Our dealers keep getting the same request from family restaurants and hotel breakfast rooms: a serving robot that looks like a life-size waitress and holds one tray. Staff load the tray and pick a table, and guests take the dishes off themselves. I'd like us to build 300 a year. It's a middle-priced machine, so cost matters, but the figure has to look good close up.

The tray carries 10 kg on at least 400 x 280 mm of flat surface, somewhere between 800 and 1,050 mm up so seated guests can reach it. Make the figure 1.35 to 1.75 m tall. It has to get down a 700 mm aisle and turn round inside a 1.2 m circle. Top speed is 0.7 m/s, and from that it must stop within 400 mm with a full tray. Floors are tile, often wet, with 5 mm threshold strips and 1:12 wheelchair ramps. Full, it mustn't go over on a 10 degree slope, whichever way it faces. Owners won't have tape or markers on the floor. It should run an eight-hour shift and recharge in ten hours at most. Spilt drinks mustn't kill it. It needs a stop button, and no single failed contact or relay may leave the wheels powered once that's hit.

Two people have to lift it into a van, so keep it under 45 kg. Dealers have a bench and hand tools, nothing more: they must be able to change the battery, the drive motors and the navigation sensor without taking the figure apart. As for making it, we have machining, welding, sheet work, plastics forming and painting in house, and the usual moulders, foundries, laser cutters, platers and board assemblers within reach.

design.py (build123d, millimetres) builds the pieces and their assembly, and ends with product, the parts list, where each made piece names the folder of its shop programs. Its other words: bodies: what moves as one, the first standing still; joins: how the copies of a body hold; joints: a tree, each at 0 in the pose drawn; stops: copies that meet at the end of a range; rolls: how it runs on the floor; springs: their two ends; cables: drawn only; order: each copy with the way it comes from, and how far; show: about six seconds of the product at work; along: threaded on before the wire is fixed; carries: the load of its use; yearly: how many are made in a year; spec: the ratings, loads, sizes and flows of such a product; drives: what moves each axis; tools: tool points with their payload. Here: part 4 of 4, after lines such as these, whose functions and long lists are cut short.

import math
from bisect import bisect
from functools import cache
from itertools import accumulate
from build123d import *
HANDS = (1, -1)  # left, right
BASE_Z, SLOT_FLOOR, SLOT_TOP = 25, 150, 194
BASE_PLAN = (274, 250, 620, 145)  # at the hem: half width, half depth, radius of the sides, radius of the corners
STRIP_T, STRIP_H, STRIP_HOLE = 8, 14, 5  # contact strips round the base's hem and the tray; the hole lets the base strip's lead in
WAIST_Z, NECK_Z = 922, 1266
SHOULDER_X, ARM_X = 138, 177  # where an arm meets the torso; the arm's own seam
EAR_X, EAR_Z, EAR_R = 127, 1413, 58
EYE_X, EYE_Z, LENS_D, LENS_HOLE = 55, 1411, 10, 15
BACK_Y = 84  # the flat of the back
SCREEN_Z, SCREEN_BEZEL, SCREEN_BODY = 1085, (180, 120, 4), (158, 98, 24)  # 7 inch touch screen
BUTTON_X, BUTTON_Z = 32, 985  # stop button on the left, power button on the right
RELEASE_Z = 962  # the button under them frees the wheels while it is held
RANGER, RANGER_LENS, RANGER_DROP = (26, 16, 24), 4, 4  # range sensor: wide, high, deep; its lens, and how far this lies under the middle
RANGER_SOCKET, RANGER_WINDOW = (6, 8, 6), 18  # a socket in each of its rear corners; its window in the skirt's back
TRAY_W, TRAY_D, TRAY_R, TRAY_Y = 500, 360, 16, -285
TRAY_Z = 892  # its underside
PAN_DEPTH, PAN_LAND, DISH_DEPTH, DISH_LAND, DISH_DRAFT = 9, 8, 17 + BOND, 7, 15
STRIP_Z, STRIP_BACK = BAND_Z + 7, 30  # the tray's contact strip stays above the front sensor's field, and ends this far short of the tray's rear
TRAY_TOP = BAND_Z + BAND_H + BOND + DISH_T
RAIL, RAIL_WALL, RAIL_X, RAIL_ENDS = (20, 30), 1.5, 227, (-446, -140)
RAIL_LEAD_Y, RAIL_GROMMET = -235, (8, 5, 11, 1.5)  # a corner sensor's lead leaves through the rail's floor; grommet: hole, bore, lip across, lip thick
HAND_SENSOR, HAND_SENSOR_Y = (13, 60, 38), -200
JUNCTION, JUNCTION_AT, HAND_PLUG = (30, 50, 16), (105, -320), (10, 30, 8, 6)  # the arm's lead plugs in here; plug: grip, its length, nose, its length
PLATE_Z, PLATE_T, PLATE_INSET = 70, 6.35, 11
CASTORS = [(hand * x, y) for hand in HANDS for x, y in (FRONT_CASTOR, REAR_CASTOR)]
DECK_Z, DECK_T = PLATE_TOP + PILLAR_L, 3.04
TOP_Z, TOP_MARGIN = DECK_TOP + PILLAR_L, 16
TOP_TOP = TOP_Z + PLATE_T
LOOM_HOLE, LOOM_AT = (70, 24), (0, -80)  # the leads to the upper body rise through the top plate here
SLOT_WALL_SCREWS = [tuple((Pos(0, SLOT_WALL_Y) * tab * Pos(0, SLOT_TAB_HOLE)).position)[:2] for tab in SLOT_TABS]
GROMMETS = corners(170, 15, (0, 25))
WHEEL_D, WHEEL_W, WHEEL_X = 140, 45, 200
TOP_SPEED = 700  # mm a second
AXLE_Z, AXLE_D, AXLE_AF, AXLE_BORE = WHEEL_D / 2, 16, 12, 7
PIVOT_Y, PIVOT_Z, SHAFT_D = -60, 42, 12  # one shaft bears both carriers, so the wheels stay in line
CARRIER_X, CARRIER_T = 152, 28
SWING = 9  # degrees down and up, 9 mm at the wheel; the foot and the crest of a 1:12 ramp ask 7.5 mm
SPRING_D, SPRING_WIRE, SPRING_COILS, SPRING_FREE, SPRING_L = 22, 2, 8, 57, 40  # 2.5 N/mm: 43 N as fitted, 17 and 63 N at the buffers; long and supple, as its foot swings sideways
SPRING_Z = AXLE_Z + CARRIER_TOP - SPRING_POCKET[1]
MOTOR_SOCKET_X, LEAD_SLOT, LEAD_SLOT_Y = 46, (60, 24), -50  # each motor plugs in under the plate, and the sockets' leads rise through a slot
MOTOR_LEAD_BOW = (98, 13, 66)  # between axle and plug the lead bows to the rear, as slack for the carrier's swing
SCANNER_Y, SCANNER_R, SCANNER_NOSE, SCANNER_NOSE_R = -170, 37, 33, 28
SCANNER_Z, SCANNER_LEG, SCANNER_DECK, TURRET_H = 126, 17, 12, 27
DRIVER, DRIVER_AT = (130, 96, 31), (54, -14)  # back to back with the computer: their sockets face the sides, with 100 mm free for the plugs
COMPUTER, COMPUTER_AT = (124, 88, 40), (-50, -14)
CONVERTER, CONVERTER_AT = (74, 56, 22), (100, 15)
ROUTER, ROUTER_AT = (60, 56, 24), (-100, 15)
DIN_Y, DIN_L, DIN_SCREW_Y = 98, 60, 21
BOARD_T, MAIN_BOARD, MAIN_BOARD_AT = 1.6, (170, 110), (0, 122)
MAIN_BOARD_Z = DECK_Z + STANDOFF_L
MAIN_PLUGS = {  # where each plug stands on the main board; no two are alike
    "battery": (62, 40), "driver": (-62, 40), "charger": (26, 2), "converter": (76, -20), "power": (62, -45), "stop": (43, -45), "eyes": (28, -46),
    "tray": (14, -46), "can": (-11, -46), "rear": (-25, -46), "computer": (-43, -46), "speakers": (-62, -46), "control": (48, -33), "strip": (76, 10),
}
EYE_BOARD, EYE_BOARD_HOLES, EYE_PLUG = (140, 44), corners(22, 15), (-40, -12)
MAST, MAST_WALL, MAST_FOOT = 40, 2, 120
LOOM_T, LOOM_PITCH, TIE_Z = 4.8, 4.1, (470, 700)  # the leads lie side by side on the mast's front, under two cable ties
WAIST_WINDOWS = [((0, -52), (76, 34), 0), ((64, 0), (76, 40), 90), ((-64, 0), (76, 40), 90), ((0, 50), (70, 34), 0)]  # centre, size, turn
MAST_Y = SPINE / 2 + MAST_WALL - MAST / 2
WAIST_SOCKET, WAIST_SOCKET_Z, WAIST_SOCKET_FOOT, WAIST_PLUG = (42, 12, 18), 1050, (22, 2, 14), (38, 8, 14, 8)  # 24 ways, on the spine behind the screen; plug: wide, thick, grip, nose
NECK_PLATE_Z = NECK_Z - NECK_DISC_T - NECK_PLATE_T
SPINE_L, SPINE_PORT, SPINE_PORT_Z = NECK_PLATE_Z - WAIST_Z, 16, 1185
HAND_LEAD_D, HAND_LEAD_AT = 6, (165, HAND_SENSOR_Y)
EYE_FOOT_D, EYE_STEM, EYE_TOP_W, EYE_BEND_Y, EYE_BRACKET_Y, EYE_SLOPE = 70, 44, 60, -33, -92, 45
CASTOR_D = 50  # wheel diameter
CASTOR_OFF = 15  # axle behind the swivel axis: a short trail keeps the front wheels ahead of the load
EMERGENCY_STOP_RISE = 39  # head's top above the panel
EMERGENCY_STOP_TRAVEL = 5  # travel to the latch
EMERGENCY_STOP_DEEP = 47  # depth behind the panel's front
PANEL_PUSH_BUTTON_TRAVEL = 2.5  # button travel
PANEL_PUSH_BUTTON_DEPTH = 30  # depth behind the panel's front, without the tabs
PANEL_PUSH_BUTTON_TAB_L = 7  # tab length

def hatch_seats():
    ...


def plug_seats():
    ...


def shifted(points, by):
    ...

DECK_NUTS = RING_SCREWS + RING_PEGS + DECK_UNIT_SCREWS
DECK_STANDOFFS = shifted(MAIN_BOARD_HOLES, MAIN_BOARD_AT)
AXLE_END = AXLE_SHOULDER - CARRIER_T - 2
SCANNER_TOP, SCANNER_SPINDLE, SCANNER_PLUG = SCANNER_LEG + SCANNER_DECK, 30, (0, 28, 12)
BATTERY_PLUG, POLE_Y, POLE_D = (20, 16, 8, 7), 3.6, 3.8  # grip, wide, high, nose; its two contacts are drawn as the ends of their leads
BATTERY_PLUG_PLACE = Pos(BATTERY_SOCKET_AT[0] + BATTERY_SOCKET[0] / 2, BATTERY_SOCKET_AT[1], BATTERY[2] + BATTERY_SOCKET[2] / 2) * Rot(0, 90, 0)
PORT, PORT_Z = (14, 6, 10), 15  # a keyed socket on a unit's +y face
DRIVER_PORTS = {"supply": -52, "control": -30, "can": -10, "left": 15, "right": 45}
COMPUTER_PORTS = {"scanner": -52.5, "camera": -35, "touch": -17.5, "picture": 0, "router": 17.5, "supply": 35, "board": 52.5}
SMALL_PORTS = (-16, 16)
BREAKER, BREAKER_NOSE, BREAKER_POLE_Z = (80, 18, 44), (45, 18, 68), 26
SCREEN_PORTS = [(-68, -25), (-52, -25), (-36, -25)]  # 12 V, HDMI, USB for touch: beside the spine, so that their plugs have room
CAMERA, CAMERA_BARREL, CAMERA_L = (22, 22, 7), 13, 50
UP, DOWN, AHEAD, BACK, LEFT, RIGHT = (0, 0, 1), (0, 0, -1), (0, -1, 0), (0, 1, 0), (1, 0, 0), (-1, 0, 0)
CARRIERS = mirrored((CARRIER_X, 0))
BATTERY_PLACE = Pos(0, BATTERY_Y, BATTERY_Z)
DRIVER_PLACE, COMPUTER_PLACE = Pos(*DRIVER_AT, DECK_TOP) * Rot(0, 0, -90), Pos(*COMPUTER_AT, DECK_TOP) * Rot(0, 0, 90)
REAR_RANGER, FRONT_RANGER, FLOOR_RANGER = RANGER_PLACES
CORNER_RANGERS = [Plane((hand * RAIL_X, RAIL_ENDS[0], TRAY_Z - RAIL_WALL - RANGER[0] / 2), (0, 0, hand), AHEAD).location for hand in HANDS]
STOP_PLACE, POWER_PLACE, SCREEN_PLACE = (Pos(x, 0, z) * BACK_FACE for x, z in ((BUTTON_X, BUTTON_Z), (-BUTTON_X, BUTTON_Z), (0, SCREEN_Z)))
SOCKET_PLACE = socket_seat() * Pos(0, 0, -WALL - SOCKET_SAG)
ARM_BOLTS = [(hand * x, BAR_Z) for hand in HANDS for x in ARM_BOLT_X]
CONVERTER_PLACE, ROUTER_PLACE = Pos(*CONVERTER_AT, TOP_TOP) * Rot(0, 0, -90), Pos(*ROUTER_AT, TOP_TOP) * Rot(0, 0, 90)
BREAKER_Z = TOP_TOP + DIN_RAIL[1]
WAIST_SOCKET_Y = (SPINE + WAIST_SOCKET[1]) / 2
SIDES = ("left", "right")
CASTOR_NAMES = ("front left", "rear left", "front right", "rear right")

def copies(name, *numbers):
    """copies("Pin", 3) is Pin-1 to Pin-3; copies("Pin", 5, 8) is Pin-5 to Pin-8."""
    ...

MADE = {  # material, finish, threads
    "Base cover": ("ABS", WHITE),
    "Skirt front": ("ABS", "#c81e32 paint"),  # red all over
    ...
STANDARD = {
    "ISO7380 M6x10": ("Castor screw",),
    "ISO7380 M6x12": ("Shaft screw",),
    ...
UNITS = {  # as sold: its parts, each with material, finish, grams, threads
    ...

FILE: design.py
    "small loudspeaker 50 x 16, 8 ohm, 1 W": {
        "Speaker basket": ("zinc steel", "zinc steel", 35.7), "Speaker cone": ("paper or polyester film", "black", 0.5),
        "Speaker gasket": ("grey board", "grey", 0.38), "Speaker terminals": ("epoxy board with solder pads", "green", 0.097)},
}
PIECES = {
    **{name: {"folder": name.lower().replace(" ", "_"), **dict(zip(("material", "finish", "threads"), data))} for name, data in MADE.items()},
    **{name: {"bought": size} for size, names in STANDARD.items() for name in names},
    **{name: {"bought": sold, **dict(zip(("material", "finish", "grams", "threads"), data))} for sold, parts in UNITS.items() for name, data in parts.items()},
}
PIECES["Speaker cone"]["flexible"] = True


def hub_fixed(k):
    return [f"Hub stator-{k}", f"Hub windings-{k}", f"Hub encoder-{k}", *copies("Hub bearing inner", 2 * k - 1, 2 * k)]


def hub_turning(k):
    return [f"Hub drum-{k}", f"Hub magnets-{k}", f"Hub lid-{k}", f"Tyre-{k}", *copies("Hub bearing outer", 2 * k - 1, 2 * k)]


def pair(name, k, skip=0):
    """The two copies on side k."""
    return copies(name, skip + 2 * k - 1, skip + 2 * k)


def put(names, way=UP, travel=150, **more):
    return {"put": [names] if isinstance(names, str) else names, "from": list(way), "travel": travel, **more}


def first(name):
    return {"put": [name]}


def group(name, *moves):
    return {"group": name, "steps": list(moves)}


def normal_of(place):
    return tuple(Plane(place).z_dir)


def castor(k):
    return [f"Castor plate-{k}", f"Castor fork-{k}", f"Castor wheel-{k}"]


def castor_steps(k):
    return put(castor(k), DOWN, 80), put(copies("Castor screw", 4 * k - 3, 4 * k), DOWN, 90)


def carrier_steps(k):
    out = HANDS[k - 1]
    return group(f"{SIDES[k - 1]} carrier", first(f"Motor carrier-{k}"), put(f"Bush-{k}", (out, 0, 0), 20), put(f"Bush-{k + 2}", (-out, 0, 0), 20))


def bridge_steps(k):
    name = f"{SIDES[k - 1]} bridge"
    return group(name, first(f"Spring bridge-{k}"), put(f"Spring seat-{k}", DOWN, 60), put(f"Seat screw-{k}", DOWN, 70), put(f"Seat nut-{k}", UP, 20)), put(f"@{name}")


def stop_steps(k):
    name = f"{SIDES[k - 1]} stop"
    return ({"put": [f"Buffer-{k}"], "path": [[HANDS[k - 1] * 35, 0, 0], [0, 0, -80]]},
            group(name, first(f"Guide post-{k}"), put(f"Buffer-{k + 2}", UP, 40)), put(f"@{name}", DOWN, 80))


def arm_steps(k):
    side, out = SIDES[k - 1].title(), HANDS[k - 1]
    return [group(f"{SIDES[k - 1]} inner half", first(f"{side} arm inner-1"), put(f"Shoulder ring-{k}", (-out, 0, 0), 30), put(f"Arm backing-{k}", (out, 0, 0), 30)),
            group(f"{SIDES[k - 1]} arm", first(f"{side} arm tube-1"), put(pair("Arm sleeve", k), BACK, 40), put(pair("Hand sleeve", k), UP, 40),
                  put(f"@{SIDES[k - 1]} inner half", (-out, 0, 0), 200), put(f"{side} arm outer-1", (out, 0, 0), 80), put(pair("Tray spacer", k), UP, 40))]


def ear_steps(k):
    out = (HANDS[k - 1], 0, 0)
    return group(f"{SIDES[k - 1]} ear", first(f"Ear baffle-{k}"), put([f"Speaker {part}-{k}" for part in ("basket", "cone", "gasket", "terminals")], (-out[0], 0, 0), 30),
                 put(f"Ear pod-{k}", out, 40))


def through_back(names, clear, rise):
    """In at the screen's opening, down, then along their axis."""
    return {"put": names, "path": [[0, -clear, 0], [0, 0, rise], [0, 150, 0]]}


SCANNER_TURRET = ["Scanner head-1", *copies("Scanner lens", 2)]
SLOT_WALL_NUTS = copies("Clinch nut", len(DECK_NUTS) + 1, len(DECK_NUTS + SLOT_WALL_SCREWS))
DECK_POSTS = copies("Standoff", len(DECK_STANDOFFS))
EYE_POSTS = copies("Standoff", len(DECK_STANDOFFS) + 1, len(DECK_STANDOFFS + EYE_BOARD_HOLES))
BAR_SLEEVES = copies("Arm sleeve", len(ARM_BOLTS) + 1, 2 * len(ARM_BOLTS))
ORDER = [
    first("Bottom plate-1"),
    *[step for k in range(1, 5) for step in castor_steps(k)],
    *[put(copies(name, count), DOWN, 90) for name, count in (("Skid", 2), ("Skid washer", 4), ("Skid screw", 4), ("Motor socket", 2), ("Motor socket screw", 4))],
    *bridge_steps(1), *bridge_steps(2), put(copies("Bridge screw", 4)),
    put(copies("Pillar", 4) + copies("Cover post", 4), UP, 30), put(copies("Foot screw", 8), DOWN, 90),
    put(copies("Battery strap", 2)), put(copies("Strap screw", 4)),
    # Scanner and battery go in from below while the bare chassis is on the bench; a workshop changes them that way with the covers on
    group("scanner", first("Scanner stand-1"), put(["Scanner base-1", *SCANNER_TURRET], UP, 30), put(copies("Scanner screw", 4), DOWN, 80)),
    put("@scanner", DOWN, 200), put(copies("Stand screw", 4), DOWN, 90),
    group("battery", first("Battery cradle-1"), put(copies("Battery pad", 2), UP, 50), put("Battery-1", UP, 50), put("Battery plug-1", LEFT, 100)),
    put("@battery", DOWN, 160), put(copies("Cradle screw", 4), DOWN, 90),
    group("base cover", first("Base cover-1"), put("Base strip-1"),
          {"put": [f"Charging socket {part}-1" for part in ("shell", "insert", "pins")], "path": [[-30 * v for v in normal_of(SOCKET_PLACE)], [0, 0, -130]]},
          put("Charging socket nut-1", normal_of(SOCKET_PLACE), 30)),
    put("@base cover", UP, 200), put(copies("Cover washer", 4), UP, 60), put(copies("Cover screw", 4), UP, 70),
    group("slot wall", first("Slot wall-1"), put(SLOT_WALL_NUTS, DOWN, 60)),
    group("deck", first("Deck-1"), put(copies("Clinch nut", len(DECK_NUTS)), DOWN, 20), put(DECK_POSTS, DOWN, 20), put(copies("Grommet", 4), UP, 20),
          put("@slot wall", DOWN, 20), put(copies("Slot wall screw", len(SLOT_WALL_SCREWS)) + copies("Ring peg", 2), UP, 20), put("Range sensor-1", DOWN, 20)),
    put("@deck", UP, 80), put(copies("Pillar stud", 4), UP, 40), put(copies("Pillar", 5, 8), UP, 40),
    put(["Motor driver-1", "Computer-1", "Main board-1"]), put(copies("Deck unit screw", 8) + copies("Board screw", len(DECK_POSTS))),
    group("mast", first("Mast foot-1"), put("Mast-1", UP, 30), put("Mast flange-1", UP, 30)),
    group("top plate", first("Top plate-1"), put(["Converter-1", "Router-1", "Breaker rail-1"], UP, 40), put(copies("Top unit screw", 4) + copies("Breaker rail screw", 2), UP, 40),
          put("Breaker-1", BACK, 60), put("@mast", UP, 100), {"put": copies("Mast screw", 4), "path": [[0, 0, 120], [0, -200, 0]]}, put(copies("Mast nut", 4), DOWN, 30)),
    put("@top plate", UP, 30), put(copies("Top screw", 4), UP, 650),
    {"put": copies("Cable tie", len(TIE_Z)), "in_place": "tied"},
    # The whole drive goes in from below, under the closed base, and comes out that way: a motor after its plug and two screws
    carrier_steps(1), carrier_steps(2),
    group("carriers", first("Pivot shaft-1"), put("Pivot block-1", LEFT, 80), put("Pivot block-2", RIGHT, 80), put("@left carrier", LEFT, 50), put("@right carrier", RIGHT, 50),
          *[put(f"Shaft {part}-{k}", way, 30) for k, way in ((1, LEFT), (2, RIGHT)) for part in ("washer", "screw")], put(copies("Wheel spring", 2), UP, 20)),
    put("@carriers", DOWN, 140), put(copies("Block screw", 4), DOWN, 90), put(copies("Shaft set screw", 2), DOWN, 60),
    *stop_steps(1), *stop_steps(2), put(copies("Post screw", 2), DOWN, 90),
    *[put(hub_fixed(k) + hub_turning(k), DOWN, 150) for k in (1, 2)], put(copies("Axle cap", 2), DOWN, 90), put(copies("Axle screw", 4), DOWN, 90),
    *[{"put": [f"Motor plug-{k}"], "path": [[hand * 12, 0, 0], [0, 0, -80]]} for k, hand in enumerate(HANDS, 1)],
    group("skirt", first("Skirt front-1"), put(["Shell ring-1", *copies("Skirt backing", 2)], BACK, 260), put("Skirt rear-1", BACK, 260),
          *[put(f"Rivet nut-{k + 1}", normal_of(seat), 80) for k, seat in enumerate(hatch_seats())], put("Service gasket-1", BACK, 80)),
    put("@skirt", UP, 800), put(copies("Ring screw", 2), UP, 800),
    *arm_steps(1), *arm_steps(2), ear_steps(1), ear_steps(2),
    group("face", first("Head front-1"), put("Face mask-1", BACK, 160), put("Head backing-1", BACK, 30)),
    group("eyes", first("Eye bracket-1"), put(EYE_POSTS, BACK, 150)),
    group("upper body", first("Spine-1"), put("Nut bar-1", DOWN, 100), put("Spine foot-1", DOWN, 130), put("Shoulder bar-1", BACK, 40), put(BAR_SLEEVES, BACK, 40), put("Neck plate-1", UP, 30),
          put("Spine grommet-1", AHEAD, 80), put("Waist socket-1", BACK, 80), put(copies("Waist socket screw", 2), BACK, 80),
          put("@left arm", LEFT, 120), put("@right arm", RIGHT, 120), put(copies("Arm bolt", 4), BACK, 120), put(copies("Arm washer", 4), AHEAD, 400), put(copies("Arm nut", 4), AHEAD, 400),
          put("Torso front-1", AHEAD, 380), put("Torso rear-1", BACK, 120),
          put("Neck disc-1", UP, 30), put("@eyes", UP, 30), put(copies("Neck screw", 3), UP, 200),
          put("@face", AHEAD, 200), put("Head rear-1", BACK, 150), put("@left ear", LEFT, 120), put("@right ear", RIGHT, 120),
          # The seams are faired and sprayed over now; what follows goes in through the face and the back
          put("Camera-1", AHEAD, 80), put("Eye board-1", AHEAD, 80), put(copies("Board screw", len(DECK_POSTS) + 1, len(DECK_POSTS + EYE_POSTS)), AHEAD, 80), put("Visor-1", AHEAD, 100),
          put(copies("Screen insert", 4), BACK, 20),
          put(["Release button body-1", "Release button-1"], BACK, 50), through_back(["Release button nut-1"], 38, 103),
          put(["Stop button body-1", "Stop button head-1"], BACK, 40), through_back(["Stop button nut-1"], 15, 80), through_back(["Stop button contacts-1"], 2, 80),
          put(["Power button body-1", "Power button-1"], BACK, 50), through_back(["Power button nut-1"], 38, 80), put("Waist seal-1", DOWN, 130)),
    put("@upper body", UP, 150), put(copies("Waist screw", 3), BACK, 130), *[put(f"Hole plug-{k + 1}", normal_of(seat), 30) for k, seat in enumerate(plug_seats())],
    {"put": ["Waist plug-1"], "path": [[0, 0, -12], [0, 25, 0], [0, 0, 30], [0, 100, 0]]}, put("Screen-1", BACK, 50), put(copies("Screen screw", 4), BACK, 30),
    *[group(f"{side} rail", first(f"Tray rail-{k}"), put(f"Rail grommet-{k}", DOWN, 20), put(f"Corner sensor-{k}", AHEAD, 30), put(f"Rail plug-{k}", BACK, 30))
      for k, side in enumerate(SIDES, 1)],
    group("tray", first("Tray pan-1"), put(copies("Tray rib", 3), UP, 30), put("@left rail", DOWN, 30), put("@right rail", DOWN, 30), put(copies("Rail screw", 6), DOWN, 70),
          put("Tray band-1", UP, 30), put("Tray dish-1", UP, 40), put("Tray strip-1", AHEAD, 400), put([*copies("Range sensor", 2, 3), "Tray junction-1"], DOWN, 40), put("Hand sensor-1", LEFT, 20)),
    {"put": ["@tray"], "path": [[0, 0, 35], [0, -300, 0]]}, put(copies("Tray washer", 4), DOWN, 120), put(copies("Tray screw", 4), DOWN, 120),
    {"put": ["Hand plug-1"], "path": [[0, 12, 0], [0, 0, -60]]},
    put("Service cover-1", BACK, 150),
    *[put(f"Service {part}-{k + 1}", normal_of(seat), 80) for k, seat in enumerate(hatch_seats()) for part in ("washer", "screw")],
]

JOINS = [
    *[[f"Bush-{skip + k}", f"Motor carrier-{k}", "press"] for skip in (0, 2) for k in (1, 2)],
    # Self-clinching fasteners: the sheet flows into their knurls and grooves, which are not drawn
    *[[nut, "Deck-1", "press"] for nut in copies("Clinch nut", len(DECK_NUTS)) + DECK_POSTS],
    *[[nut, "Slot wall-1", "press"] for nut in SLOT_WALL_NUTS],
    *[[standoff, "Eye bracket-1", "press"] for standoff in EYE_POSTS],
    *[[nut, "Skirt rear-1", "crimp"] for nut in copies("Rivet nut", 4)],
    *[[f"Buffer-{skip + k}", f"Guide post-{k}", "press"] for skip in (0, 2) for k in (1, 2)],
    *[[plug, "Skirt rear-1", "press"] for plug in copies("Hole plug", 3)],
    ["Battery plug-1", "Battery-1", "press"], ["Waist plug-1", "Waist socket-1", "press"], ["Hand plug-1", "Tray junction-1", "press"],
    *[[f"Motor plug-{k}", f"Motor socket-{k}", "press"] for k in (1, 2)],
    *[[f"Rail plug-{k}", f"Tray rail-{k}", "press"] for k in (1, 2)],
    *[[f"Rail grommet-{k}", f"Tray rail-{k}", "snap"] for k in (1, 2)],
    *[[grommet, "Deck-1", "snap"] for grommet in copies("Grommet", 4)],
    ["Spine grommet-1", "Spine-1", "snap"],
    *[[tie, "Mast-1", "tie"] for tie in copies("Cable tie", len(TIE_Z))],
    *[[insert, "Torso rear-1", "press"] for insert in copies("Screen insert", 4)],  # knurled, and pressed in hot
    ["Breaker-1", "Breaker rail-1", "clamp"],
    ["Charging socket insert-1", "Charging socket shell-1", "press"],
    # Fillet welds; the frames and arm tubes are coated after welding
    *[[a, b, "weld"] for a, b in (("Mast-1", "Mast foot-1"), ("Mast-1", "Mast flange-1"), ("Spine-1", "Spine foot-1"), ("Spine-1", "Neck plate-1"),
                                  ("Spine-1", "Shoulder bar-1"), ("Spine-1", "Nut bar-1"))],
    *[[sleeve, f"{side.title()} arm tube-1", "weld"] for k, side in enumerate(SIDES, 1) for sleeve in pair("Arm sleeve", k) + pair("Hand sleeve", k)],
    *[[sleeve, "Shoulder bar-1", "weld"] for sleeve in BAR_SLEEVES],
    *[[a, b, "glue"] for a, b in (("Visor-1", "Face mask-1"), ("Camera-1", "Eye bracket-1"), ("Hand sensor-1", "Tray rail-1"), ("Range sensor-1", "Deck-1"),
                                  ("Range sensor-2", "Tray dish-1"), ("Range sensor-3", "Tray pan-1"), ("Tray junction-1", "Tray pan-1"),
                                  ("Tray strip-1", "Tray band-1"), ("Base strip-1", "Base cover-1"),
                                  *[(f"Corner sensor-{k}", f"Tray rail-{k}") for k in (1, 2)],
                                  ("Service gasket-1", "Skirt rear-1"), ("Waist seal-1", "Torso front-1"), ("Waist seal-1", "Torso rear-1"),
                                  *[(f"{part}-{k}", seat) for k in (1, 2) for part, seat in (("Speaker gasket", f"Ear baffle-{k}"), ("Battery pad", "Battery cradle-1"), ("Battery pad", "Battery-1"))])],
    # Methacrylate adhesive; the seams between shells are filled and faired
    *[[f"{a}-1", f"{b}-1", "glue"] for a, b in (
        ("Skirt front", "Skirt rear"), ("Skirt front", "Shell ring"), ("Skirt rear", "Shell ring"),
        ("Torso front", "Torso rear"), ("Torso front", "Spine foot"), ("Torso rear", "Spine foot"),
        *[(f"{side} arm inner", other) for side in ("Left", "Right") for other in (f"{side} arm outer", "Torso front", "Torso rear")],
        ("Head front", "Head rear"), ("Head front", "Neck disc"), ("Head rear", "Neck disc"), ("Face mask", "Head front"), ("Head backing", "Head front"), ("Head backing", "Head rear"),
        ("Tray band", "Tray pan"), ("Tray band", "Tray dish"))],
    *[[f"{strip}-{k}", f"{shell}-1", "glue"] for k, side in enumerate(("Left", "Right"), 1) for strip, shells in (
        ("Skirt backing", ("Skirt front", "Skirt rear")), ("Arm backing", (f"{side} arm inner", f"{side} arm outer")),
        ("Shoulder ring", (f"{side} arm inner",))) for shell in shells],
    *[[rib, "Tray dish-1", "glue"] for rib in copies("Tray rib", 3)],
    *[[spacer, f"{side.title()} arm outer-1", "glue"] for k, side in enumerate(SIDES, 1) for spacer in pair("Tray spacer", k)],
    *[[f"Ear baffle-{k}", other, "glue"] for k in (1, 2) for other in ("Head front-1", "Head rear-1", f"Ear pod-{k}")],
]

BODIES = {
    "frame": ["Bottom plate-1"],
    **{f"{side} carrier": [f"Motor carrier-{k}", f"Axle cap-{k}", f"Bush-{k}", f"Bush-{k + 2}", *pair("Axle screw", k), *hub_fixed(k)] for k, side in enumerate(SIDES, 1)},
    **{f"{side} wheel": hub_turning(k) for k, side in enumerate(SIDES, 1)},
    **{f"{name} castor {part}": [f"Castor {part}-{k}"] for k, name in enumerate(CASTOR_NAMES, 1) for part in ("fork", "wheel")},
    "scanner head": SCANNER_TURRET, "stop head": ["Stop button head-1"], "power button": ["Power button-1"], "release button": ["Release button-1"],
}


def joint(name, kind, on, moves, at, axis, **more):
    return {"name": name, "type": kind, "on": on, "moves": moves, "at": list(at), "axis": list(axis), **more}


JOINTS = [
    *[joint(f"{side} suspension", "hinge", "frame", f"{side} carrier", (hand * CARRIER_X, PIVOT_Y, PIVOT_Z), LEFT, range=[-SWING, SWING], holds_by="load")
      for side, hand in zip(SIDES, HANDS)],
    *[joint(f"{side} wheel", "hinge", f"{side} carrier", f"{side} wheel", (hand * WHEEL_X, 0, AXLE_Z), LEFT) for side, hand in zip(SIDES, HANDS)],
    *[joint(f"{name} swivel", "hinge", "frame", f"{name} castor fork", (x, y, PLATE_Z), UP) for name, (x, y) in zip(CASTOR_NAMES, CASTORS)],
    *[joint(f"{name} castor", "hinge", f"{name} castor fork", f"{name} castor wheel", (x, y + CASTOR_OFF, CASTOR_D / 2), LEFT) for name, (x, y) in zip(CASTOR_NAMES, CASTORS)],
    joint("scanner", "hinge", "frame", "scanner head", (0, SCANNER_Y, SCANNER_Z + SCANNER_TOP), UP),
    joint("stop", "slide", "frame", "stop head", (BUTTON_X, BACK_Y + EMERGENCY_STOP_RISE, BUTTON_Z), AHEAD, range=[0, EMERGENCY_STOP_TRAVEL]),
    joint("power", "slide", "frame", "power button", (-BUTTON_X, BACK_Y + 2, BUTTON_Z), AHEAD, range=[0, PANEL_PUSH_BUTTON_TRAVEL]),
    joint("release", "slide", "frame", "release button", (0, BACK_Y + 2, RELEASE_Z), AHEAD, range=[0, PANEL_PUSH_BUTTON_TRAVEL]),
]

# Supply rails
#   25.6 V, 20 A: battery > breaker C20 > main board. The charger (29.2 V, 3 A) feeds it through the socket, a 5 A fuse and a blocking diode, and bars driving.
#   25.6 V, 20 A: main board fuse 25 A > two 30 A relays in series > motor driver; both motors draw 9 A at their rated torque, and 22.5 A at their peak, which the breaker bears for minutes.
#   25.6 V, 3 A: main board fuse > power button > converter, 5 V regulator, the relays' coils and, by a 0.5 A fuse, the driver's control section (0.1 A).
#   12 V, 5 A: converter > computer (0.7 A), router (0.2 A), screen (0.4 A).
#   5 V, 1.5 A: main board > eye board (0.14 A), hand sensor, five range sensors (0.4 A), amplifier, and 3.3 V for controller and CAN. The computer's USB feeds scanner (0.5 A) and camera.
# Drives, sensors and their leads
#   Left and right motor, with Hall sensors and encoder: driver channels 1 and 2, one 6 mm lead each, through the axle, a plug under the plate and a deck grommet.
#   Stop button: one NC contact feeds the coil of K1, the other those of K2 and of the precharge relay K3, so either alone isolates the driver's power stage.
#   The control section, which can give no torque, then shorts the phases with the current held to 1.7 A (1.5 N m), and keeps them shorted.
#   What that braking feeds into the rail, 1 A at most, goes back to the battery through a diode across each open relay.
#   Switched off, or with the breaker tripped or the battery flat, the driver's own NC relay shorts them. The release button, fed from ahead of the power button,
#   opens that relay while it is held, so that the robot can be pushed. Like others of its kind it has no holding brake, and is parked on level floors.
#   To start, K1 and K3 charge the power stage through a resistor and a resettable fuse, for half a second at most; then K2 closes and K3 opens.
#   The controller reads the rail and both stop contacts: a rail that comes up with K1 alone, or with K3 alone, shows a welded contact or a shorted diode, and bars the start.
#   Driver and range sensors: CAN from the main board. Main board: the computer's UART and line out. Scanner, camera, screen (HDMI, USB) and router: the computer's ports.
#   Buttons, eye board, loudspeakers, camera and the tray's lead pass the waist plug, so the upper body is wired and tried by itself; the screen's three leads plug into the screen.
#   Hand sensor and the tray's range sensors: the junction under the tray, into which the left arm's lead plugs.
#   Contact strips: the main board reads the base's, and the junction the tray's, over CAN. If one closes, or its end resistor can't be read, the controller opens K1 and K2.
#   The tray's corners sweep a radius of 530: the robot turns on the spot only where scanner and range sensors have shown that circle free.
#   There is no fan and no vent for spills to enter: the 20 W inside leave through the chassis and the square metre of skirt.


def lead(d, *points, colour="black", start="frame"):
    """A cable through points; each point's direction is that from its forerunner to its follower."""
    through = []
    for k, point in enumerate(points):
        way = (Vector(points[min(k + 1, len(points) - 1)]) - Vector(points[max(k - 1, 0)])).normalized()
        through.append([start if k < 2 else "frame", list(point), list(way)])
    return {"d": d, "finish": f"{colour} rubber", "through": through}


def plug(name, aside=0, rise=45):
    """From a plug of the main board, straight up."""
    (x, y), = shifted([MAIN_PLUGS[name]], MAIN_BOARD_AT)
    return [(x + aside, y, MAIN_BOARD_Z + z) for z in (BOARD_T + 4, 25, rise)]


def port(place, size, x, rise=62):
    """From a socket of the driver or the computer, straight out for the length of a plug, then up."""
    return [tuple((place * Pos(x, size[1] / 2 + PORT[1] + out, z)).position) for out, z in ((0, PORT_Z), (36, PORT_Z), (54, PORT_Z + 18), (46, rise))]


def at_driver(name, aside=0):
    return port(DRIVER_PLACE, DRIVER, DRIVER_PORTS[name] + aside)


def at_computer(name):
    return port(COMPUTER_PLACE, COMPUTER, COMPUTER_PORTS[name])


def side_port(place, size, k):
    """From a socket of the converter or the router, outward and over the top plate's edge."""
    return [tuple((place * Pos(SMALL_PORTS[k], size[1] / 2 + PORT[1] + out, PORT_Z - drop)).position) for out, drop in ((0, 0), (6, 0), (22, 18), (20, 40))]


def via_grommet(k, dx=0, dy=0):
    x, y = GROMMETS[k]
    return [(x + dx, y + dy, DECK_Z + z) for z in (-24, -6, 9, 24)]


def up_the_mast(lane):
    """Forward over computer and driver, through the top plate, along the mast under its ties, and up through the waist's front window."""
    x, waist_y = 6 * lane, WAIST_WINDOWS[0][0][1]
    low, high = TIE_Z
    tied = [(LOOM_PITCH * lane, MAST_Y - (MAST + LOOM_T) / 2 - off, z) for z, off in ((low - 70, 20), (low - 30, 2), (low, 0), (low + 30, 0), (high - 30, 0), (high, 0), (high + 30, 2))]
    return [(x, 20, TOP_Z - 34), (x, LOOM_AT[1] + 26, TOP_Z - 32), (x, LOOM_AT[1], TOP_Z - 8), (x, LOOM_AT[1], TOP_TOP + 30), *tied, (x, waist_y, WAIST_Z - 40), (x, waist_y, WAIST_Z + 20)]


def to_waist_plug(lane):
    """Up the mast, round the spine, and into the plug from below."""
    x, side, z = LOOM_PITCH * lane, math.copysign(28 + abs(lane) * 2, lane), WAIST_SOCKET_Z - WAIST_PLUG[2]
    return [*up_the_mast(lane), (side, -20, z - 68), (side, 14, z - 50), (x, WAIST_SOCKET_Y + 1, z - 20), (x, WAIST_SOCKET_Y, z)]


def from_waist_socket(x):
    """Out of the socket's top, and forward beside the spine, under the shoulder bar."""
    side, y, z = math.copysign(24 + abs(x) / 2, x), WAIST_SOCKET_Y + 3, WAIST_SOCKET_Z + WAIST_SOCKET[2]
    return [(x, y, z), (x, y, z + 6), (side, y - 8, z + 20), (side, -20, z + 22)]


def ranger_port(place, side, behind=False):
    """From one of a range sensor's sockets, out to its side or to its rear."""
    x, z = side * (RANGER[0] - RANGER_SOCKET[0]) / 2, RANGER_SOCKET[2] / 2 - RANGER[2]
    return [tuple((place * (Pos(x, 0, z - out) if behind else Pos(x + side * out, 0, z))).position) for out in (-3, 5)]


def from_corner(k):
    """From a corner sensor's lower socket, along the rail, out at its grommet, and under the hand."""
    hand, floor = HANDS[k], TRAY_Z - RAIL[1]
    return [*ranger_port(CORNER_RANGERS[k], -hand, True), *[(hand * RAIL_X, RAIL_LEAD_Y - ahead, floor + rise) for ahead, rise in ((150, 8), (40, 16), (12, 16), (0, 4), (0, -10))],
            (hand * 208, RAIL_LEAD_Y - 6, 832), (hand * 160, RAIL_LEAD_Y - 16, 830), (hand * 130, RAIL_LEAD_Y - 35, 860)]


def into_notch(side):
    """Along under the pan, and up through its notch to the front sensor."""
    end, near = ranger_port(FRONT_RANGER, side, True)
    return [(end[0], end[1] + 34, TRAY_Z - 6), (end[0], end[1] + 17, TRAY_Z - 1), (end[0], near[1], near[2] - 3), end]


def from_motor_socket(hand):
    """Up through the bottom plate's slot, and over the spring's bridge."""
    tail, z = MOTOR_SOCKET_X - WAIST_SOCKET[2], PLATE_Z - WAIST_SOCKET[1] / 2
    return [(hand * x, y, z) for x, y, z in ((tail, -15, z), (tail - 4, -15, z), (11, -27, z), (6, LEAD_SLOT_Y + 4, PLATE_Z), (6, LEAD_SLOT_Y - 12, 85), (22, -70, 108),
                                             (60, -52, 126), (120, -14, 142), (158, 7, 153))]


def up_the_neck(dx, dy):
    """In at the spine's grommet and out through the neck."""
    level = SPINE_PORT_Z - dy
    return [(dx, -56, level - 60), (dx, -38, level - 6), (dx, -18, level), (dx, -5, level), (dx, dy + 5, level + 18), (dx, dy, NECK_PLATE_Z - 15), (dx, dy, NECK_Z + 15)]


def battery_pole(way):
    """From the battery's plug, with a loop that lets the battery be lowered and unplugged."""
    x, y, z = (BATTERY_PLACE * BATTERY_PLUG_PLACE * Pos(0, way * POLE_Y, BATTERY_PLUG[0])).position
    return [(x - BATTERY_PLUG[0] - BATTERY_PLUG[3], y, z), (x, y, z), (x + 15, y, z), (x + 45, y - 15, z + 6), (x + 42 + 4 * way, 70, z + 4), (50, 20 - 4 * way, 100), (90, 16 - 4 * way, 114), (136, 40 + way * 3, 142)]


def breaker_pole(way):
    return [(way * (BREAKER[0] / 2 + out), DIN_Y + back, BREAKER_Z + BREAKER_POLE_Z - drop) for out, back, drop in ((0, 0, 0), (8, 0, 0), (26, 24, 4), (26, 50, 35))]


def screen_port(k):
    return [tuple((SCREEN_PLACE * Pos(*SCREEN_PORTS[k], -SCREEN_BODY[2] - out)).position) for out in (80, 45, 5)]


HAND_SENSOR_FOOT = (RAIL_X + (RAIL[0] + HAND_SENSOR[0]) / 2, HAND_SENSOR_Y, TRAY_Z - 2 - HAND_SENSOR[2])
JUNCTION_Z = TRAY_Z - JUNCTION[2] / 2
HAND_PLUG_Y = JUNCTION_AT[1] + JUNCTION[1] / 2 + HAND_PLUG[1]
STOP_TERMINAL_Y = BACK_Y - EMERGENCY_STOP_DEEP + 1
CABLES = [
    # The base
    lead(3.6, *battery_pole(-1), *via_grommet(1, 0, -3), (150, 70, 272), (95, 100, 292), (78, 145, 296), *breaker_pole(1)[::-1], colour="red"),
    lead(3.6, *breaker_pole(-1), (-20, 160, 290), (30, 160, 280), *plug("battery", -3.6)[::-1], colour="red"),
    lead(3.6, *battery_pole(1), *via_grommet(1, 0, 3), (155, 80, 258), (95, 90, 276), (74, 145, 274), *plug("battery", 3.6)[::-1]),
    *[lead(3.6, *plug("driver", aside), (-40, 125 - aside, 280), (80, 66 - aside, 282), *at_driver("supply", aside)[::-1], colour=colour) for aside, colour in ((3.6, "red"), (-3.6, "black"))],
    *[lead(6, *[(hand * (WHEEL_X + AXLE_END - out), 0, AXLE_Z) for out in (0, 4)], (hand * MOTOR_LEAD_BOW[0], *MOTOR_LEAD_BOW[1:]),
           *[(hand * (MOTOR_SOCKET_X + WAIST_PLUG[2] + out), 0, PLATE_Z - WAIST_SOCKET[1] / 2) for out in (4, 0)], start=f"{side} carrier") for side, hand in zip(SIDES, HANDS)],
    *[lead(6, *from_motor_socket(hand), *via_grommet(k), *over, *at_driver(side)[::-1])
      for side, hand, k, over in zip(SIDES, HANDS, (0, 2), ([(172, 6, 258), (162, -12, 276)], [(-172, 8, 262), (-130, -20, 294), (0, -40, 298), (120, -56, 284)]))],
    lead(4, tuple((SOCKET_PLACE * Pos(0, 0, -12)).position), (-3, 218, 131), (-30, 200, 137), (-85, 150, 137), (-98, 80, 137), (-140, 44, 140), *via_grommet(3, -4, 2),
         (-160, 70, 266), (-60, 100, 282), (10, 120, 278), *plug("charger")[::-1]),
    lead(3.5, (0, SCANNER_Y + SCANNER_PLUG[1] + 5, SCANNER_Z + SCANNER_PLUG[2]), (0, -115, 137), (-30, -40, 135), (-130, 30, 140), *via_grommet(3, 0, -4), (-182, 20, 250), (-170, -40, 276),
         *at_computer("scanner")[::-1]),
    lead(3, *plug("rear"), (-60, 78, 272), (-150, 64, 258), *via_grommet(3, 4, 2)[::-1], (-140, 62, 160), (-70, 170, 176), (-40, 195, 184), *ranger_port(REAR_RANGER, 1)[::-1], colour="yellow"),
    lead(4, *plug("converter"), (110, 80, 274), *side_port(CONVERTER_PLACE, CONVERTER, 0)[::-1]),
    lead(4, *side_port(CONVERTER_PLACE, CONVERTER, 1), (110, 16, 288), (-110, 22, 288), *at_computer("supply")[::-1]),
    lead(3.5, *side_port(CONVERTER_PLACE, CONVERTER, 1), (100, -10, 300), (-100, -10, 300), *side_port(ROUTER_PLACE, ROUTER, 0)[::-1]),
    lead(4, *side_port(ROUTER_PLACE, ROUTER, 1), (-145, 16, 280), *at_computer("router")[::-1], colour="blue"),
    lead(3, *plug("computer"), (-70, 62, 270), (-125, 44, 274), *at_computer("board")[::-1], colour="grey"),
    lead(3, *plug("can"), (10, 50, 270), (120, 4, 274), *at_driver("can")[::-1], colour="yellow"),
    lead(3, *plug("control"), (70, 56, 266), (124, 22, 268), *at_driver("control")[::-1], colour="red"),
    # From the base's contact strip, up outside the left tyre and over it
    lead(2.5, *[(BASE_PLAN[0] - inside, 0, BASE_Z + STRIP_H / 2) for inside in (0.3, 10)], (252, 14, 44), (247, 44, 76), (246, 64, 106), (234, 74, 128), (208, 70, 138), (186, 54, 139),
         (180, 46, 145), *via_grommet(1, 5.5), (172, 72, 228), (124, 90, 238), (98, 118, 262), *plug("strip")[::-1]),
    # Up the mast, to the screen and to the waist plug
    lead(3.5, *side_port(CONVERTER_PLACE, CONVERTER, 1), (100, -20, 284), *up_the_mast(4)[1:], (60, -50, 1010), *screen_port(0)),
    *[lead(d, *at_computer(name), (-100, -14, 278), *up_the_mast(lane)[1:], (SCREEN_PORTS[k][0] * -0.8, -54, 1010), *screen_port(k))
      for k, name, d, lane in ((1, "picture", 4.5, 3), (2, "touch", 3, 2))],
    lead(3, *at_computer("camera"), (-100, -40, 272), *to_waist_plug(-1)[1:]),
    *[lead(d, *plug(name), *to_waist_plug(lane), colour=colour)
      for name, d, lane, colour in (("stop", 4, 1, "yellow"), ("tray", 3, 0, "black"), ("eyes", 3, -2, "white"), ("speakers", 3, -3, "black"), ("power", 4, -4, "black"))],
    # The upper body
    *[lead(1.8, *from_waist_socket(14 + block + 2 * end), (BUTTON_X + 5 * block, -34, 1050), *[(BUTTON_X + 5 * block, y, BUTTON_Z + 14 * end) for y in (-10, 20, STOP_TERMINAL_Y)], colour="yellow")
      for block in (-1, 1) for end in (-1, 1)],
    lead(4, *from_waist_socket(-18), (-BUTTON_X - 8, -40, 1050), (-BUTTON_X - 8, -10, BUTTON_Z + 8), (-BUTTON_X, 28, BUTTON_Z),
         (-BUTTON_X, BACK_Y - PANEL_PUSH_BUTTON_DEPTH - PANEL_PUSH_BUTTON_TAB_L, BUTTON_Z)),
    lead(3, *from_waist_socket(-16), (-48, -40, 1046), (-50, -14, RELEASE_Z + 14), (-34, 20, RELEASE_Z), (-10, 27, RELEASE_Z),
         *[(0, BACK_Y - PANEL_PUSH_BUTTON_DEPTH - PANEL_PUSH_BUTTON_TAB_L - out, RELEASE_Z) for out in (7, 0)]),
    lead(3, *from_waist_socket(-13), *up_the_neck(-3, -3), (EYE_PLUG[0], -40, 1385), (EYE_PLUG[0], -75, EYE_Z + EYE_PLUG[1]), (EYE_PLUG[0], EYE_BRACKET_Y - 5, EYE_Z + EYE_PLUG[1]), colour="white"),
    lead(3, *from_waist_socket(8), *up_the_neck(3, -3), (0, -50, 1420), (0, -78, 1456), (0, -96.5, 1444), (0, -96.5, EYE_Z + CAMERA[1] / 2)),
    *[lead(1.5, *from_waist_socket(-7 + 2 * hand + way), *up_the_neck(hand * 3 + way, 3), (hand * 60, -15, 1385 + way * 2.5),
           *[(hand * x, -16, EAR_Z + way * 2.5) for x in (100, EAR_X - 9.3)], colour=colour)
      for hand in HANDS for way, colour in ((1, "red"), (-1, "black"))],

    # The arm's lead is fed in at the hand, bare end first, before the arm's halves are bonded
    lead(3, *from_waist_socket(19), (80, -28, 1080), (SHOULDER_X, -20, 1066), (161, -16, 1010), (162, -12, 915), (162, -55, 862), (163, -160, 862),
         (HAND_LEAD_AT[0], HAND_LEAD_AT[1] + 3, 854), (*HAND_LEAD_AT, 842), (*HAND_LEAD_AT, 830), (146, HAND_SENSOR_Y, 818), (116, HAND_SENSOR_Y - 8, 846),
         *[(JUNCTION_AT[0], HAND_PLUG_Y + back, JUNCTION_Z) for back in (14, 0, -HAND_PLUG[1] - HAND_PLUG[3])]),
    lead(3, (JUNCTION_AT[0] + JUNCTION[0] / 2, JUNCTION_AT[1] + 10, JUNCTION_Z), (JUNCTION_AT[0] + JUNCTION[0] / 2 + 4, JUNCTION_AT[1] + 10, JUNCTION_Z), (134, -296, 862), (146, -262, 834),
         (185, -236, 826), (228, HAND_SENSOR_Y - 8, 826), (*HAND_SENSOR_FOOT[:2], HAND_SENSOR_FOOT[2] - 10), HAND_SENSOR_FOOT),
    lead(2.5, *from_corner(0), (134, JUNCTION_AT[1] + 10, 874), *[(JUNCTION_AT[0] + JUNCTION[0] / 2 + out, JUNCTION_AT[1] - 10, JUNCTION_Z) for out in (5, 0)]),
    lead(2.5, *[(JUNCTION_AT[0] - JUNCTION[0] / 2 - out, JUNCTION_AT[1] - 10, JUNCTION_Z) for out in (0, 4)], *ranger_port(FLOOR_RANGER, 1)[::-1]),
    lead(2.5, *ranger_port(FLOOR_RANGER, -1), (10, -375, JUNCTION_Z + 4), *into_notch(1)),
    lead(2.5, *from_corner(1), (-100, -310, JUNCTION_Z + 2), (-14, -370, JUNCTION_Z + 4), *into_notch(-1)),
    # From the tray's contact strip, round the band's lower edge and back under the pan
    lead(2, *[(JUNCTION_AT[0], TRAY_Y - TRAY_D / 2 + back, z) for back, z in ((-4, STRIP_Z), (-4, STRIP_Z - 5), (0, TRAY_Z + 4), (13, TRAY_Z - 3.5), (70, TRAY_Z - 6))],
         *[(JUNCTION_AT[0], JUNCTION_AT[1] - JUNCTION[1] / 2 - out, JUNCTION_Z) for out in (4, 0)]),
]

PAYLOAD_KG = 10
product = {
    "name": "Waitress robot",
    "yearly": 300,
    "pieces": PIECES,
    "bodies": BODIES,
    "joins": JOINS,
    "joints": JOINTS,
    "stops": [{"joint": f"{side} suspension", "at": at, "between": [f"Motor carrier-{k}", f"Buffer-{skip + k}"]} for k, side in enumerate(SIDES, 1) for at, skip in ((-SWING, 0), (SWING, 2))],
    "springs": [{"copy": f"Wheel spring-{k}", "from": [f"{side} carrier", [x, y, SPRING_Z]], "to": ["frame", [x, y, SPRING_Z + SPRING_L]]}
                for k, (side, (x, y)) in enumerate(zip(SIDES, CARRIERS), 1)],
    "rolls": {"along": list(AHEAD), "wheels": [*[[f"{side} wheel", f"Tyre-{k}"] for k, side in enumerate(SIDES, 1)],
                                               *[[f"{name} castor", f"Castor wheel-{k}"] for k, name in enumerate(CASTOR_NAMES, 1)]]},
    "drives": [*[{"joint": f"{side} wheel", "by": [f"Hub stator-{k}", f"Hub magnets-{k}"], "rated": 4, "peak": 10, "speed": round(math.degrees(TOP_SPEED / AXLE_Z)), "brake": False} for k, side in enumerate(SIDES, 1)],
               {"joint": "scanner", "by": ["Scanner base-1", "Scanner head-1"], "rated": 0.005, "peak": 0.015, "speed": 2400, "brake": False}],
    "tools": [{"on": "Tray dish-1", "at": [0, TRAY_Y, TRAY_TOP - DISH_DEPTH], "payload_kg": PAYLOAD_KG}],
    "carries": [{"on": ["Tray dish-1"], "newtons": round(PAYLOAD_KG * 9.81)}],
    "cables": CABLES,
    "order": ORDER,
    "show": [
        {"light": True, "seconds": 0.5},
        {"move": {"roll": 600, "scanner": 1080}, "seconds": 2.5},
        {"move": {"scanner": 1620}, "seconds": 1},
        {"move": {"roll": 0, "scanner": 2700}, "seconds": 2.5},
    ],
    "spec": {"size": [2 * (BASE_PLAN[0] + STRIP_T), None, 1550], "grams": 38000, "volts": 25.6, "watts": 45, "run_hours": 8},
}
